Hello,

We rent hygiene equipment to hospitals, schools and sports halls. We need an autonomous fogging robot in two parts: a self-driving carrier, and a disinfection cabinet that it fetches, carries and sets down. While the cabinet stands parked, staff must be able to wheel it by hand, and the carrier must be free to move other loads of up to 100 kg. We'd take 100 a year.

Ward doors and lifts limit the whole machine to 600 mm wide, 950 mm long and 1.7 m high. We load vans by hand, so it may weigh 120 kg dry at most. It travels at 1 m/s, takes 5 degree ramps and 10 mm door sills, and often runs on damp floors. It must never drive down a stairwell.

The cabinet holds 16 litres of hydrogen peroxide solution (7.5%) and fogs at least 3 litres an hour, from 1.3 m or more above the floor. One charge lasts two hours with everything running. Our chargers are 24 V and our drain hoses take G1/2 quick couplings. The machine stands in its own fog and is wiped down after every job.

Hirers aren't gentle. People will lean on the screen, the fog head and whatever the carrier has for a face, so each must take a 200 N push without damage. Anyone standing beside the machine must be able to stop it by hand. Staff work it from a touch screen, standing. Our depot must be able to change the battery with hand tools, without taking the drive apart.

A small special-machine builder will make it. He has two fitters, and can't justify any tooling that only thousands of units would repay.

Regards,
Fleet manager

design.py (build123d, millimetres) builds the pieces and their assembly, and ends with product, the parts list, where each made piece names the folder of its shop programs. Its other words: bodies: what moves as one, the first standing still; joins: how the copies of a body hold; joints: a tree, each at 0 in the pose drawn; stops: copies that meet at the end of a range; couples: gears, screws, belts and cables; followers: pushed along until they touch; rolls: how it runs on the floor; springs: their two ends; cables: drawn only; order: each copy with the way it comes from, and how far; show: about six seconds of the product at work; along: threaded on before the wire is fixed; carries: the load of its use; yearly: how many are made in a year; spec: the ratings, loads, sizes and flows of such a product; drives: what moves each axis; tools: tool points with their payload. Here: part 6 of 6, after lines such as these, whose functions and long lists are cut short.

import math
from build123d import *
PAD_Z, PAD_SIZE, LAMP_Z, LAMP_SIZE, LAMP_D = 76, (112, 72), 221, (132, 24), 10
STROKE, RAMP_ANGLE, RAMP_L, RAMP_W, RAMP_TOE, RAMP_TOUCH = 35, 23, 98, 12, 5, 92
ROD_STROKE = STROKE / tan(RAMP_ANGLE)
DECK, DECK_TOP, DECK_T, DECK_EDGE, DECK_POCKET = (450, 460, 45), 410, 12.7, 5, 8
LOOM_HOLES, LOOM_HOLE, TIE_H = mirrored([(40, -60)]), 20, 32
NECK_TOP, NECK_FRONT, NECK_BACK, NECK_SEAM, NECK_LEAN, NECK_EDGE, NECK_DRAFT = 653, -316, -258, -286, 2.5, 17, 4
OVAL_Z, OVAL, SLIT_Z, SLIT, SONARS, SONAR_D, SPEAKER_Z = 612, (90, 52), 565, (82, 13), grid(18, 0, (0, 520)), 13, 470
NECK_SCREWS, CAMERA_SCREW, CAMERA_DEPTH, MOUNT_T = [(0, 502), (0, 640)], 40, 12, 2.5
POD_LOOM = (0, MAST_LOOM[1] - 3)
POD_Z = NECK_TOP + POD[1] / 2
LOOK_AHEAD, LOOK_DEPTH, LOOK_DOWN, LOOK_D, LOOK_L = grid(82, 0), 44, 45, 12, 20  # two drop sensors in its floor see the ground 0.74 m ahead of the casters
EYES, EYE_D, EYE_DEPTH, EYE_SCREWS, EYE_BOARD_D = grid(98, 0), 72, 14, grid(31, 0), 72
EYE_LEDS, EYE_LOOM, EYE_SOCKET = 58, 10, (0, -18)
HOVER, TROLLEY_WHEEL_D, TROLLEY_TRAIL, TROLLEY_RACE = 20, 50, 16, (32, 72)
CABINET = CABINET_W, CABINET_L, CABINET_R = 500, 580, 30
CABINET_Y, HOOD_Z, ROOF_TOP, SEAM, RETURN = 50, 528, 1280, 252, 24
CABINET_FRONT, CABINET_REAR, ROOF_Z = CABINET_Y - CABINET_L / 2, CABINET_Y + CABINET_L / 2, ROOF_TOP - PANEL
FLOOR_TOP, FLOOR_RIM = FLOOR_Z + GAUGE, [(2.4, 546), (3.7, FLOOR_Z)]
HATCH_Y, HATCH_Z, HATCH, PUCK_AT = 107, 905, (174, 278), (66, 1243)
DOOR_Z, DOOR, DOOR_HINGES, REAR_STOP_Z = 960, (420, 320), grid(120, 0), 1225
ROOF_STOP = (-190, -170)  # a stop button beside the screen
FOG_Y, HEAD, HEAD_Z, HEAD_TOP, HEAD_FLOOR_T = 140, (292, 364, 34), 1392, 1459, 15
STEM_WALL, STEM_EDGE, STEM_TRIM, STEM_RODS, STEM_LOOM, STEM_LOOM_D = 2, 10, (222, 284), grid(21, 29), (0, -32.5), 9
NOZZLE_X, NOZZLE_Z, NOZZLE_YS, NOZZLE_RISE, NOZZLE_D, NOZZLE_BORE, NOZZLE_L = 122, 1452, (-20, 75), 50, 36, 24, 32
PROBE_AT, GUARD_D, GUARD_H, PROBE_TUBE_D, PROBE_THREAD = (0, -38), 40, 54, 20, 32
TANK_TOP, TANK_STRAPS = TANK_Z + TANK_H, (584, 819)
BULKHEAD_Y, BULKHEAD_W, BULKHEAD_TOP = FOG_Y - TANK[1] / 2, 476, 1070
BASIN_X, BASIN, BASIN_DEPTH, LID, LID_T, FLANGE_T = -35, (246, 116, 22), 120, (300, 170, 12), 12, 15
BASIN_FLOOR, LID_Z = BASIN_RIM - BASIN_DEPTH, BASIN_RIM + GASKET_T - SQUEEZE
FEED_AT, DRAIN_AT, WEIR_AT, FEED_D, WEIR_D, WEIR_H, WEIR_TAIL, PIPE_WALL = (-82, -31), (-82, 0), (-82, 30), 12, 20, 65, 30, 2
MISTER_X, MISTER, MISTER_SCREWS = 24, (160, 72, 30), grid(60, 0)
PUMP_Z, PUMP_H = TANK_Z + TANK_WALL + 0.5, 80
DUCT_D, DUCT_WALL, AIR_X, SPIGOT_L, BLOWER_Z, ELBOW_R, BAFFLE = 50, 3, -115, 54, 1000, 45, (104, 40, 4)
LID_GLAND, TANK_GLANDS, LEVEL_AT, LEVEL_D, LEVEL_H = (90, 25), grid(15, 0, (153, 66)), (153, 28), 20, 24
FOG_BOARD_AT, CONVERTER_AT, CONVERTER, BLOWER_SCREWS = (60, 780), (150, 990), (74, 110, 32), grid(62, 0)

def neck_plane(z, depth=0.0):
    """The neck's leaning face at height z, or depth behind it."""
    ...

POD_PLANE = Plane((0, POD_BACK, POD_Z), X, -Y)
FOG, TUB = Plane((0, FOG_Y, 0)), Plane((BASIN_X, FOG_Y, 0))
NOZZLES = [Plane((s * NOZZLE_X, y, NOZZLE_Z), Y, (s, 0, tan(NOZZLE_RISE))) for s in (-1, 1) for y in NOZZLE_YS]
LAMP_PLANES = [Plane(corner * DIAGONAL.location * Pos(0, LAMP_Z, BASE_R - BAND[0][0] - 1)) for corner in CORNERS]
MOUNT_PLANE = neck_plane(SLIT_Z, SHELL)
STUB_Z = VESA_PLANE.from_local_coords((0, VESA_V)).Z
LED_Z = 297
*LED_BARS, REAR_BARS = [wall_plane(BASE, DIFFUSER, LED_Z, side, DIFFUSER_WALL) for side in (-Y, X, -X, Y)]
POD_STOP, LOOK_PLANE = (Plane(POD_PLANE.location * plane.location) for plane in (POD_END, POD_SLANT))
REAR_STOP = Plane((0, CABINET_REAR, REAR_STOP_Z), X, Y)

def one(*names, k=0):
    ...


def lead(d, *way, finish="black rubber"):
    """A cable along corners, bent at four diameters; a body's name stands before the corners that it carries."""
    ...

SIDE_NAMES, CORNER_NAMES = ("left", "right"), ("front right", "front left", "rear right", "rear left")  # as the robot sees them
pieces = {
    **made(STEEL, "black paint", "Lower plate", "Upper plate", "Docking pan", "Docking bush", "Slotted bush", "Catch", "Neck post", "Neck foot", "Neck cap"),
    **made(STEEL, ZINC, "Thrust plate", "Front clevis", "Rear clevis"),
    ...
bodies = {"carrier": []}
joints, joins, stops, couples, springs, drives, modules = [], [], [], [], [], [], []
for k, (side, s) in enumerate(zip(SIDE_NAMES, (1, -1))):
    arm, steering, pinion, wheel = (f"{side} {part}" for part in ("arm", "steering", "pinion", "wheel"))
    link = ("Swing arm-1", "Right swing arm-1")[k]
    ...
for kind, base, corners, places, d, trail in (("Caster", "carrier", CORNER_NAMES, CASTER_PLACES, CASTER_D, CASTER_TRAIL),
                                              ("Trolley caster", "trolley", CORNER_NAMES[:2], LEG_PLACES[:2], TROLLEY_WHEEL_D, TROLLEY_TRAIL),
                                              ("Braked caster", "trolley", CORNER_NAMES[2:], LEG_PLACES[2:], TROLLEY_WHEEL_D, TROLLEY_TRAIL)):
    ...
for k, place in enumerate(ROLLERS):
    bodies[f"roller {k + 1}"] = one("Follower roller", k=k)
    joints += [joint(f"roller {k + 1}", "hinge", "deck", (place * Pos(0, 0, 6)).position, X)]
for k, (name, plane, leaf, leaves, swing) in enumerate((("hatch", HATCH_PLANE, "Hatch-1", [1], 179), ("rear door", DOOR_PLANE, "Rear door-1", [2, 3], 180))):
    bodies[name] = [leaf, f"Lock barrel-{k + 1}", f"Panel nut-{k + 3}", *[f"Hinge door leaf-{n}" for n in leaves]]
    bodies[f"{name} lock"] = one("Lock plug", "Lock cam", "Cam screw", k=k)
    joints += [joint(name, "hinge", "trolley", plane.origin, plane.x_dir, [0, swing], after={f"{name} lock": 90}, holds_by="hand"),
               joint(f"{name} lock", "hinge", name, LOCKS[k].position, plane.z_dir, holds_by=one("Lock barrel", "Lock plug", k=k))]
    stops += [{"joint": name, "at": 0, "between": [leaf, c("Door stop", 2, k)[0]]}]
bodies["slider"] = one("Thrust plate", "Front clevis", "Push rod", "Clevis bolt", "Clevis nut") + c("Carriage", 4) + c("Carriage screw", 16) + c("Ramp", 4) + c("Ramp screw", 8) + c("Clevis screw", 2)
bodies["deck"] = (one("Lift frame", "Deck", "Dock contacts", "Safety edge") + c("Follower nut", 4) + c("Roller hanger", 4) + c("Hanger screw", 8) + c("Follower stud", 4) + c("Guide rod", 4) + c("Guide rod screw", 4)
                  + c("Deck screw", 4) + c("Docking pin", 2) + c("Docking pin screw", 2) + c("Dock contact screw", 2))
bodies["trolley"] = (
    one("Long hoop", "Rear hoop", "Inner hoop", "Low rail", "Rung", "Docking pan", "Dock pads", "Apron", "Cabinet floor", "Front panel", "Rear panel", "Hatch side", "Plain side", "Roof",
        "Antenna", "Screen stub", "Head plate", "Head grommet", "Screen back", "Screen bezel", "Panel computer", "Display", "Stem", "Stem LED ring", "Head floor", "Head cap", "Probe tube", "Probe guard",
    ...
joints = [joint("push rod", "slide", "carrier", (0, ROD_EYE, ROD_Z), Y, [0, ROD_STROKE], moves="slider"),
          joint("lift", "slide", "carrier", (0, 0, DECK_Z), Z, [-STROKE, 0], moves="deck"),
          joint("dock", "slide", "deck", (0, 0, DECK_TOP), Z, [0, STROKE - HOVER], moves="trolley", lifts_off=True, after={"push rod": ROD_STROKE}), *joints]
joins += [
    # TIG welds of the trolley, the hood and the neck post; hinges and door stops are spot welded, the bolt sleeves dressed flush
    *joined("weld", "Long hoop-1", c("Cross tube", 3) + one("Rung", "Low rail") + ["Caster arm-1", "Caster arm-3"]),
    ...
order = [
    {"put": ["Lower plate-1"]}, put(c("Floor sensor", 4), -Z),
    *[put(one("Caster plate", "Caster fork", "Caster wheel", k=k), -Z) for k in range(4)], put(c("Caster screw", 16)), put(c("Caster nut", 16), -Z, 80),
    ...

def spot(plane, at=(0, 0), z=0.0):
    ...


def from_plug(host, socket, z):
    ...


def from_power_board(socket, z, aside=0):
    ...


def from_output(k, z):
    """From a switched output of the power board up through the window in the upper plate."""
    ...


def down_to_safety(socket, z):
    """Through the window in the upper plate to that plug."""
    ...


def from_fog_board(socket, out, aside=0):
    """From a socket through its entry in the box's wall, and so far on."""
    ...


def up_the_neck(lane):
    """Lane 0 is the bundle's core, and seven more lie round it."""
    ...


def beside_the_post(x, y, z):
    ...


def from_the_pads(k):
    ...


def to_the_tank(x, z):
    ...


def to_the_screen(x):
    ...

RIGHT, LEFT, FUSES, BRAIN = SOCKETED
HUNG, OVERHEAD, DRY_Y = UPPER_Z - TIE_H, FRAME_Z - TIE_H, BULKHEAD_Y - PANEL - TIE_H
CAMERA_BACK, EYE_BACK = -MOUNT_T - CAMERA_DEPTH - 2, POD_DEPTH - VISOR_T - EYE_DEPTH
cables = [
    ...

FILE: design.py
    *[lead(2, *from_plug(BRAIN, f"sonar {k + 1}", 255 - 5 * k), *up_the_neck(k + 3), *beside_the_post(x, -294, z), spot(neck_plane(z), (x, 0), -12)) for k, (x, z) in enumerate(SONARS)],
    lead(3, *from_plug(BRAIN, "speaker", 250), (-100, 199, 250), *up_the_neck(7), (0, -278, SPEAKER_Z), spot(MOUNT_PLANE, (0, SPEAKER_Z - SLIT_Z), -MOUNT_T - 10)),
    lead(3, *down_to_safety("pod stop", 268)[::-1], (60, 228, 284), (-60, 222, 284), (-104, 209, 250), *up_the_neck(0), *beside_the_post(-10, -284, 638), (2, POD_LOOM[1] + 1, NECK_TOP - 1),
         spot(POD_PLANE, (2, -18), 14), spot(POD_PLANE, (-60, -24), 14), spot(POD_STOP, (0, -26), -20), spot(POD_STOP, (0, -7), -20)),

    lead(3, *down_to_safety("look-ahead", 264)[::-1], (60, 246, 279), (-60, 204, 279), (-104, 204, 258), *up_the_neck(2), *beside_the_post(-12, -289, 636), (0, POD_LOOM[1] - 3, NECK_TOP - 1),
         spot(POD_PLANE, (0, -22), 22), spot(LOOK_PLANE, LOOK_AHEAD[1], -LOOK_L - 16), spot(LOOK_PLANE, LOOK_AHEAD[1], -LOOK_L - 2)),
    lead(2, *[spot(LOOK_PLANE, (x - math.copysign(LOOK_D / 2, x), 0), 2 - LOOK_L) for x, _ in LOOK_AHEAD]),

    lead(3, *from_power_board("side", 138), (-52, 216, 138), (-52, 216, 258), (-95, 196, 256), *up_the_neck(1), *beside_the_post(-16, -281, 634), (-2, POD_LOOM[1] + 1, NECK_TOP),
         (-2, POD_LOOM[1] + 1, POD_Z), *[spot(POD_PLANE, (EYES[0][0] + u, v), z) for u, v, z in ((2, 0, 20), (2, 0, EYE_BACK + 11), (2, EYE_SOCKET[1], EYE_BACK + 11), (2, EYE_SOCKET[1], EYE_BACK))]),
    lead(3, *[spot(POD_PLANE, (x - 2.5, v), z) for (x, _), way in zip(EYES, (1, -1)) for v, z in ((EYE_SOCKET[1], EYE_BACK), (EYE_SOCKET[1], EYE_BACK + 11), (0, EYE_BACK + 11), (0, 12))[::way]]),
    lead(3, *from_output(1, LED_Z), spot(REAR_BARS, (60, 0), -4)),
    lead(3, spot(REAR_BARS, (46, 0), -4), (-46, 240, LED_Z), (46, 240, LED_Z), spot(REAR_BARS, (-46, 0), -4)),
    *[lead(3, *[(s * x, t * y, LED_Z) for x, y in ((140, 254.5), (158, 249), (174, 228), (177.5, 140))]) for s, t in ((1, 1), (-1, 1), (1, -1))],
    lead(3, *from_output(2, 272), (125, 200, 272), (222, 180, 240), (226, 100, LAMP_Z), (226, -262, LAMP_Z), spot(LAMP_PLANES[1], (3, 0), -12)),
    lead(3, *from_output(3, 262), (-30, 215, 270), (-125, 200, 278), (-222, 180, 240), (-226, 100, LAMP_Z), (-226, -262, LAMP_Z), spot(LAMP_PLANES[0], (-3, 0), -12)),
    lead(3, *from_output(4, 258), (14, 280, 246), (190, 280, LAMP_Z), spot(LAMP_PLANES[3], z=-12)),
    lead(3, spot(LAMP_PLANES[3], (3, 0), -12), (190, 306, LAMP_Z), (-190, 306, LAMP_Z), spot(LAMP_PLANES[2], (-3, 0), -12)),

    lead(5, *from_the_pads(3), (CONVERTER_AT[0], DRY_Y, 700), (CONVERTER_AT[0], DRY_Y, 860), (CONVERTER_AT[0], 20, CONVERTER_AT[1] - CONVERTER[1] / 2), finish="red plastic"),
    lead(4, *from_the_pads(2), *from_fog_board("supply", 60)[::-1]),
    lead(3, *from_the_pads(1), *from_fog_board("bus", 60, -2.2)[::-1]),
    lead(3, *from_the_pads(0), (-60, DRY_Y, 680), (-60, DRY_Y, 900), (-45, DRY_Y, 1150), (-50, 280, REAR_STOP_Z), spot(REAR_STOP, z=-60), spot(REAR_STOP, z=-32)),
    lead(3, "trolley", spot(REAR_STOP, (-10, 0), -26), (ROOF_STOP[0], CABINET_REAR - 26, REAR_STOP_Z), *[(ROOF_STOP[0], y, ROOF_Z - TIE_H) for y in (60, -60)], (ROOF_STOP[0], ROOF_STOP[1] + 10, ROOF_TOP - 26)),
    lead(3, "trolley", *from_fog_board("side", 20), (-25, -6, 830), (-25, 14, 870), (130, 14, 870), (130, 14, CONVERTER_AT[1] - CONVERTER[1] / 2)),
    lead(5, "trolley", (CONVERTER_AT[0] - CONVERTER[0] / 2, 12, 994), (60, 12, 994), (60, 90, 994), spot(TUB, LID_GLAND, 994), spot(TUB, LID_GLAND, BASIN_FLOOR + MISTER[2])),
    lead(3, "trolley", *from_fog_board("out 1", 20), (60, -16, 860), (AIR_X, DRY_Y, 860), (AIR_X, DRY_Y, 925), (AIR_X, 16, BLOWER_Z - 50)),
    lead(3, "trolley", *from_fog_board("out 2", 40), *to_the_tank(64, 987), spot(FOG, TANK_GLANDS[0], 975), spot(FOG, TANK_GLANDS[0], 620), spot(TUB, (FEED_AT[0] + 13, FEED_AT[1]), 600), spot(TUB, (FEED_AT[0] + 13, FEED_AT[1]), PUMP_Z + PUMP_H - 20)),
    lead(3, "trolley", *from_fog_board("out 3", 40), *to_the_tank(60, 984), (60, 120, 984), spot(FOG, TANK_GLANDS[1], 990), spot(FOG, TANK_GLANDS[1], BASIN_FLOOR - 30), spot(TUB, (DRAIN_AT[0] + 14, 0), BASIN_FLOOR - 30)),
    lead(3, "trolley", *from_fog_board("second", 20), (-32, -6, 705), (-32, -12, 890), *to_the_tank(56, 987), (56, 120, 975), spot(FOG, (105, LEVEL_AT[1]), 950), spot(FOG, (LEVEL_AT[0] - 18, LEVEL_AT[1]), TANK_TOP + FLANGE_T + LEVEL_H)),
    lead(3, "trolley", *from_fog_board("first", 26), (-38, -6, 699), (-38, -28, 900), (-1.6, -28, 1200), spot(FOG, (-1.6, STEM_LOOM[1]), 1200), spot(FOG, (-1.6, STEM_LOOM[1]), 1320), spot(FOG, PROBE_AT, 1370), spot(FOG, PROBE_AT, HEAD_TOP + 3 - PROBE_THREAD)),
    lead(3, "trolley", *from_fog_board("out 4", 40), (42, -28, 920), (50, -28, 1194), spot(FOG, (1.6, STEM_LOOM[1]), 1194), spot(FOG, (1.6, STEM_LOOM[1]), 1340), spot(FOG, (1.6, -27), HEAD_Z - 20)),
    lead(4, "trolley", *from_fog_board("bus", 32, 1.8), (-45, -6, 693), (-45, DRY_Y, 880), (30, DRY_Y, 1025), (30, DRY_Y, STUB_Z), *to_the_screen(-3)),
    lead(3, "trolley", (CABINET_W / 2 - 16, *PUCK_AT), (150, *PUCK_AT), *to_the_screen(3)),
]

product = {
    "name": "Split-type autonomous disinfection fogging robot",
    "yearly": 100,
    "pieces": pieces,
    "bodies": bodies,
    "joins": joins,
    "joints": joints,
    "stops": stops,
    "couples": couples,
    "springs": springs,
    "followers": [{"joint": "lift", "between": ["Follower roller-1", "Ramp-2"], "toward": -1}],  # the deck only rests on its ramps
    "drives": drives + [{"joint": "push rod", "by": one("Push rod case", "Push rod"), "rated": 1000, "peak": 1200, "speed": 14, "brake": True}],  # its screw locks itself
    "tools": [{"on": "Tank-1", "at": [0, FOG_Y, FLOOR_TOP + 120], "payload_kg": 16},
              {"on": "Deck-1", "at": [0, 0, DECK_TOP], "payload_kg": 45}],  # what the deck's 100 kg leave beside the full cabinet
    "rolls": {"along": [0, -1, 0], "wheels": [[f"{side} wheel", f"Tyre-{k + 1}"] for k, side in enumerate(SIDE_NAMES)] + [[f"{corner} caster wheel", f"Caster wheel-{k + 1}"] for k, corner in enumerate(CORNER_NAMES)]},
    "carries": [{"on": ["Tank-1"], "newtons": 160}],
    "cables": cables,
    "order": order,
    "show": [{"light": True, "seconds": 0.3}, {"move": {"roll": 350}, "seconds": 1.2},
             {"move": {"hatch lock": 90}, "seconds": 0.2}, {"move": {"hatch": 100}, "seconds": 0.6}, {"move": {"hatch": 0}, "seconds": 0.5}, {"move": {"hatch lock": 0}, "seconds": 0.2},
             {"move": {"push rod": ROD_STROKE * HOVER / STROKE}, "seconds": 0.6}, {"move": {"push rod": ROD_STROKE, "dock": STROKE - HOVER}, "seconds": 0.4},
             {"move": {"left steering": 90, "right steering": 90}, "seconds": 0.6}, {"move": {"left steering": 0, "right steering": 0}, "seconds": 0.6},
             {"move": {"push rod": ROD_STROKE * HOVER / STROKE, "dock": 0}, "seconds": 0.4}, {"move": {"push rod": 0}, "seconds": 0.6}, {"move": {"roll": 0}, "seconds": 1.2}],
    "spec": {"size": [592, 822, 1513], "grams": 95000,
             "volts": 24, "watts": 420, "run_hours": 2,
             "flows": [{"of": "air", "bar": 0.003, "in": [AIR_X, BULKHEAD_Y, BLOWER_Z], "out": list(spot(FOG, tuple(NOZZLES[0].origin)[:2], NOZZLE_Z)), "bore": 20},
                       {"of": "hydrogen peroxide in water, 7.5%", "bar": 0.05, "in": list(spot(TUB, FEED_AT, PUMP_Z + 7)), "out": list(spot(TUB, FEED_AT, BASIN_FLOOR + 76)), "bore": 6}],
             # Strength loads, with the robot held; on its own footprint it tips at 135 to 155 N sideways on the head
             "loads": [{"on": "Eye pod-1", "newtons": 200, "way": [0, 1, 0]}, {"on": "Screen bezel-1", "newtons": 200, "way": [0, 0, -1]}, {"on": "Head cap-1", "newtons": 200, "way": [-1, 0, 0]}],
             "work": [{"drive": "push rod", "by": "motor", "out": "lift", "travel": STROKE, "newtons": 1000, "rated": 1000}]},
}
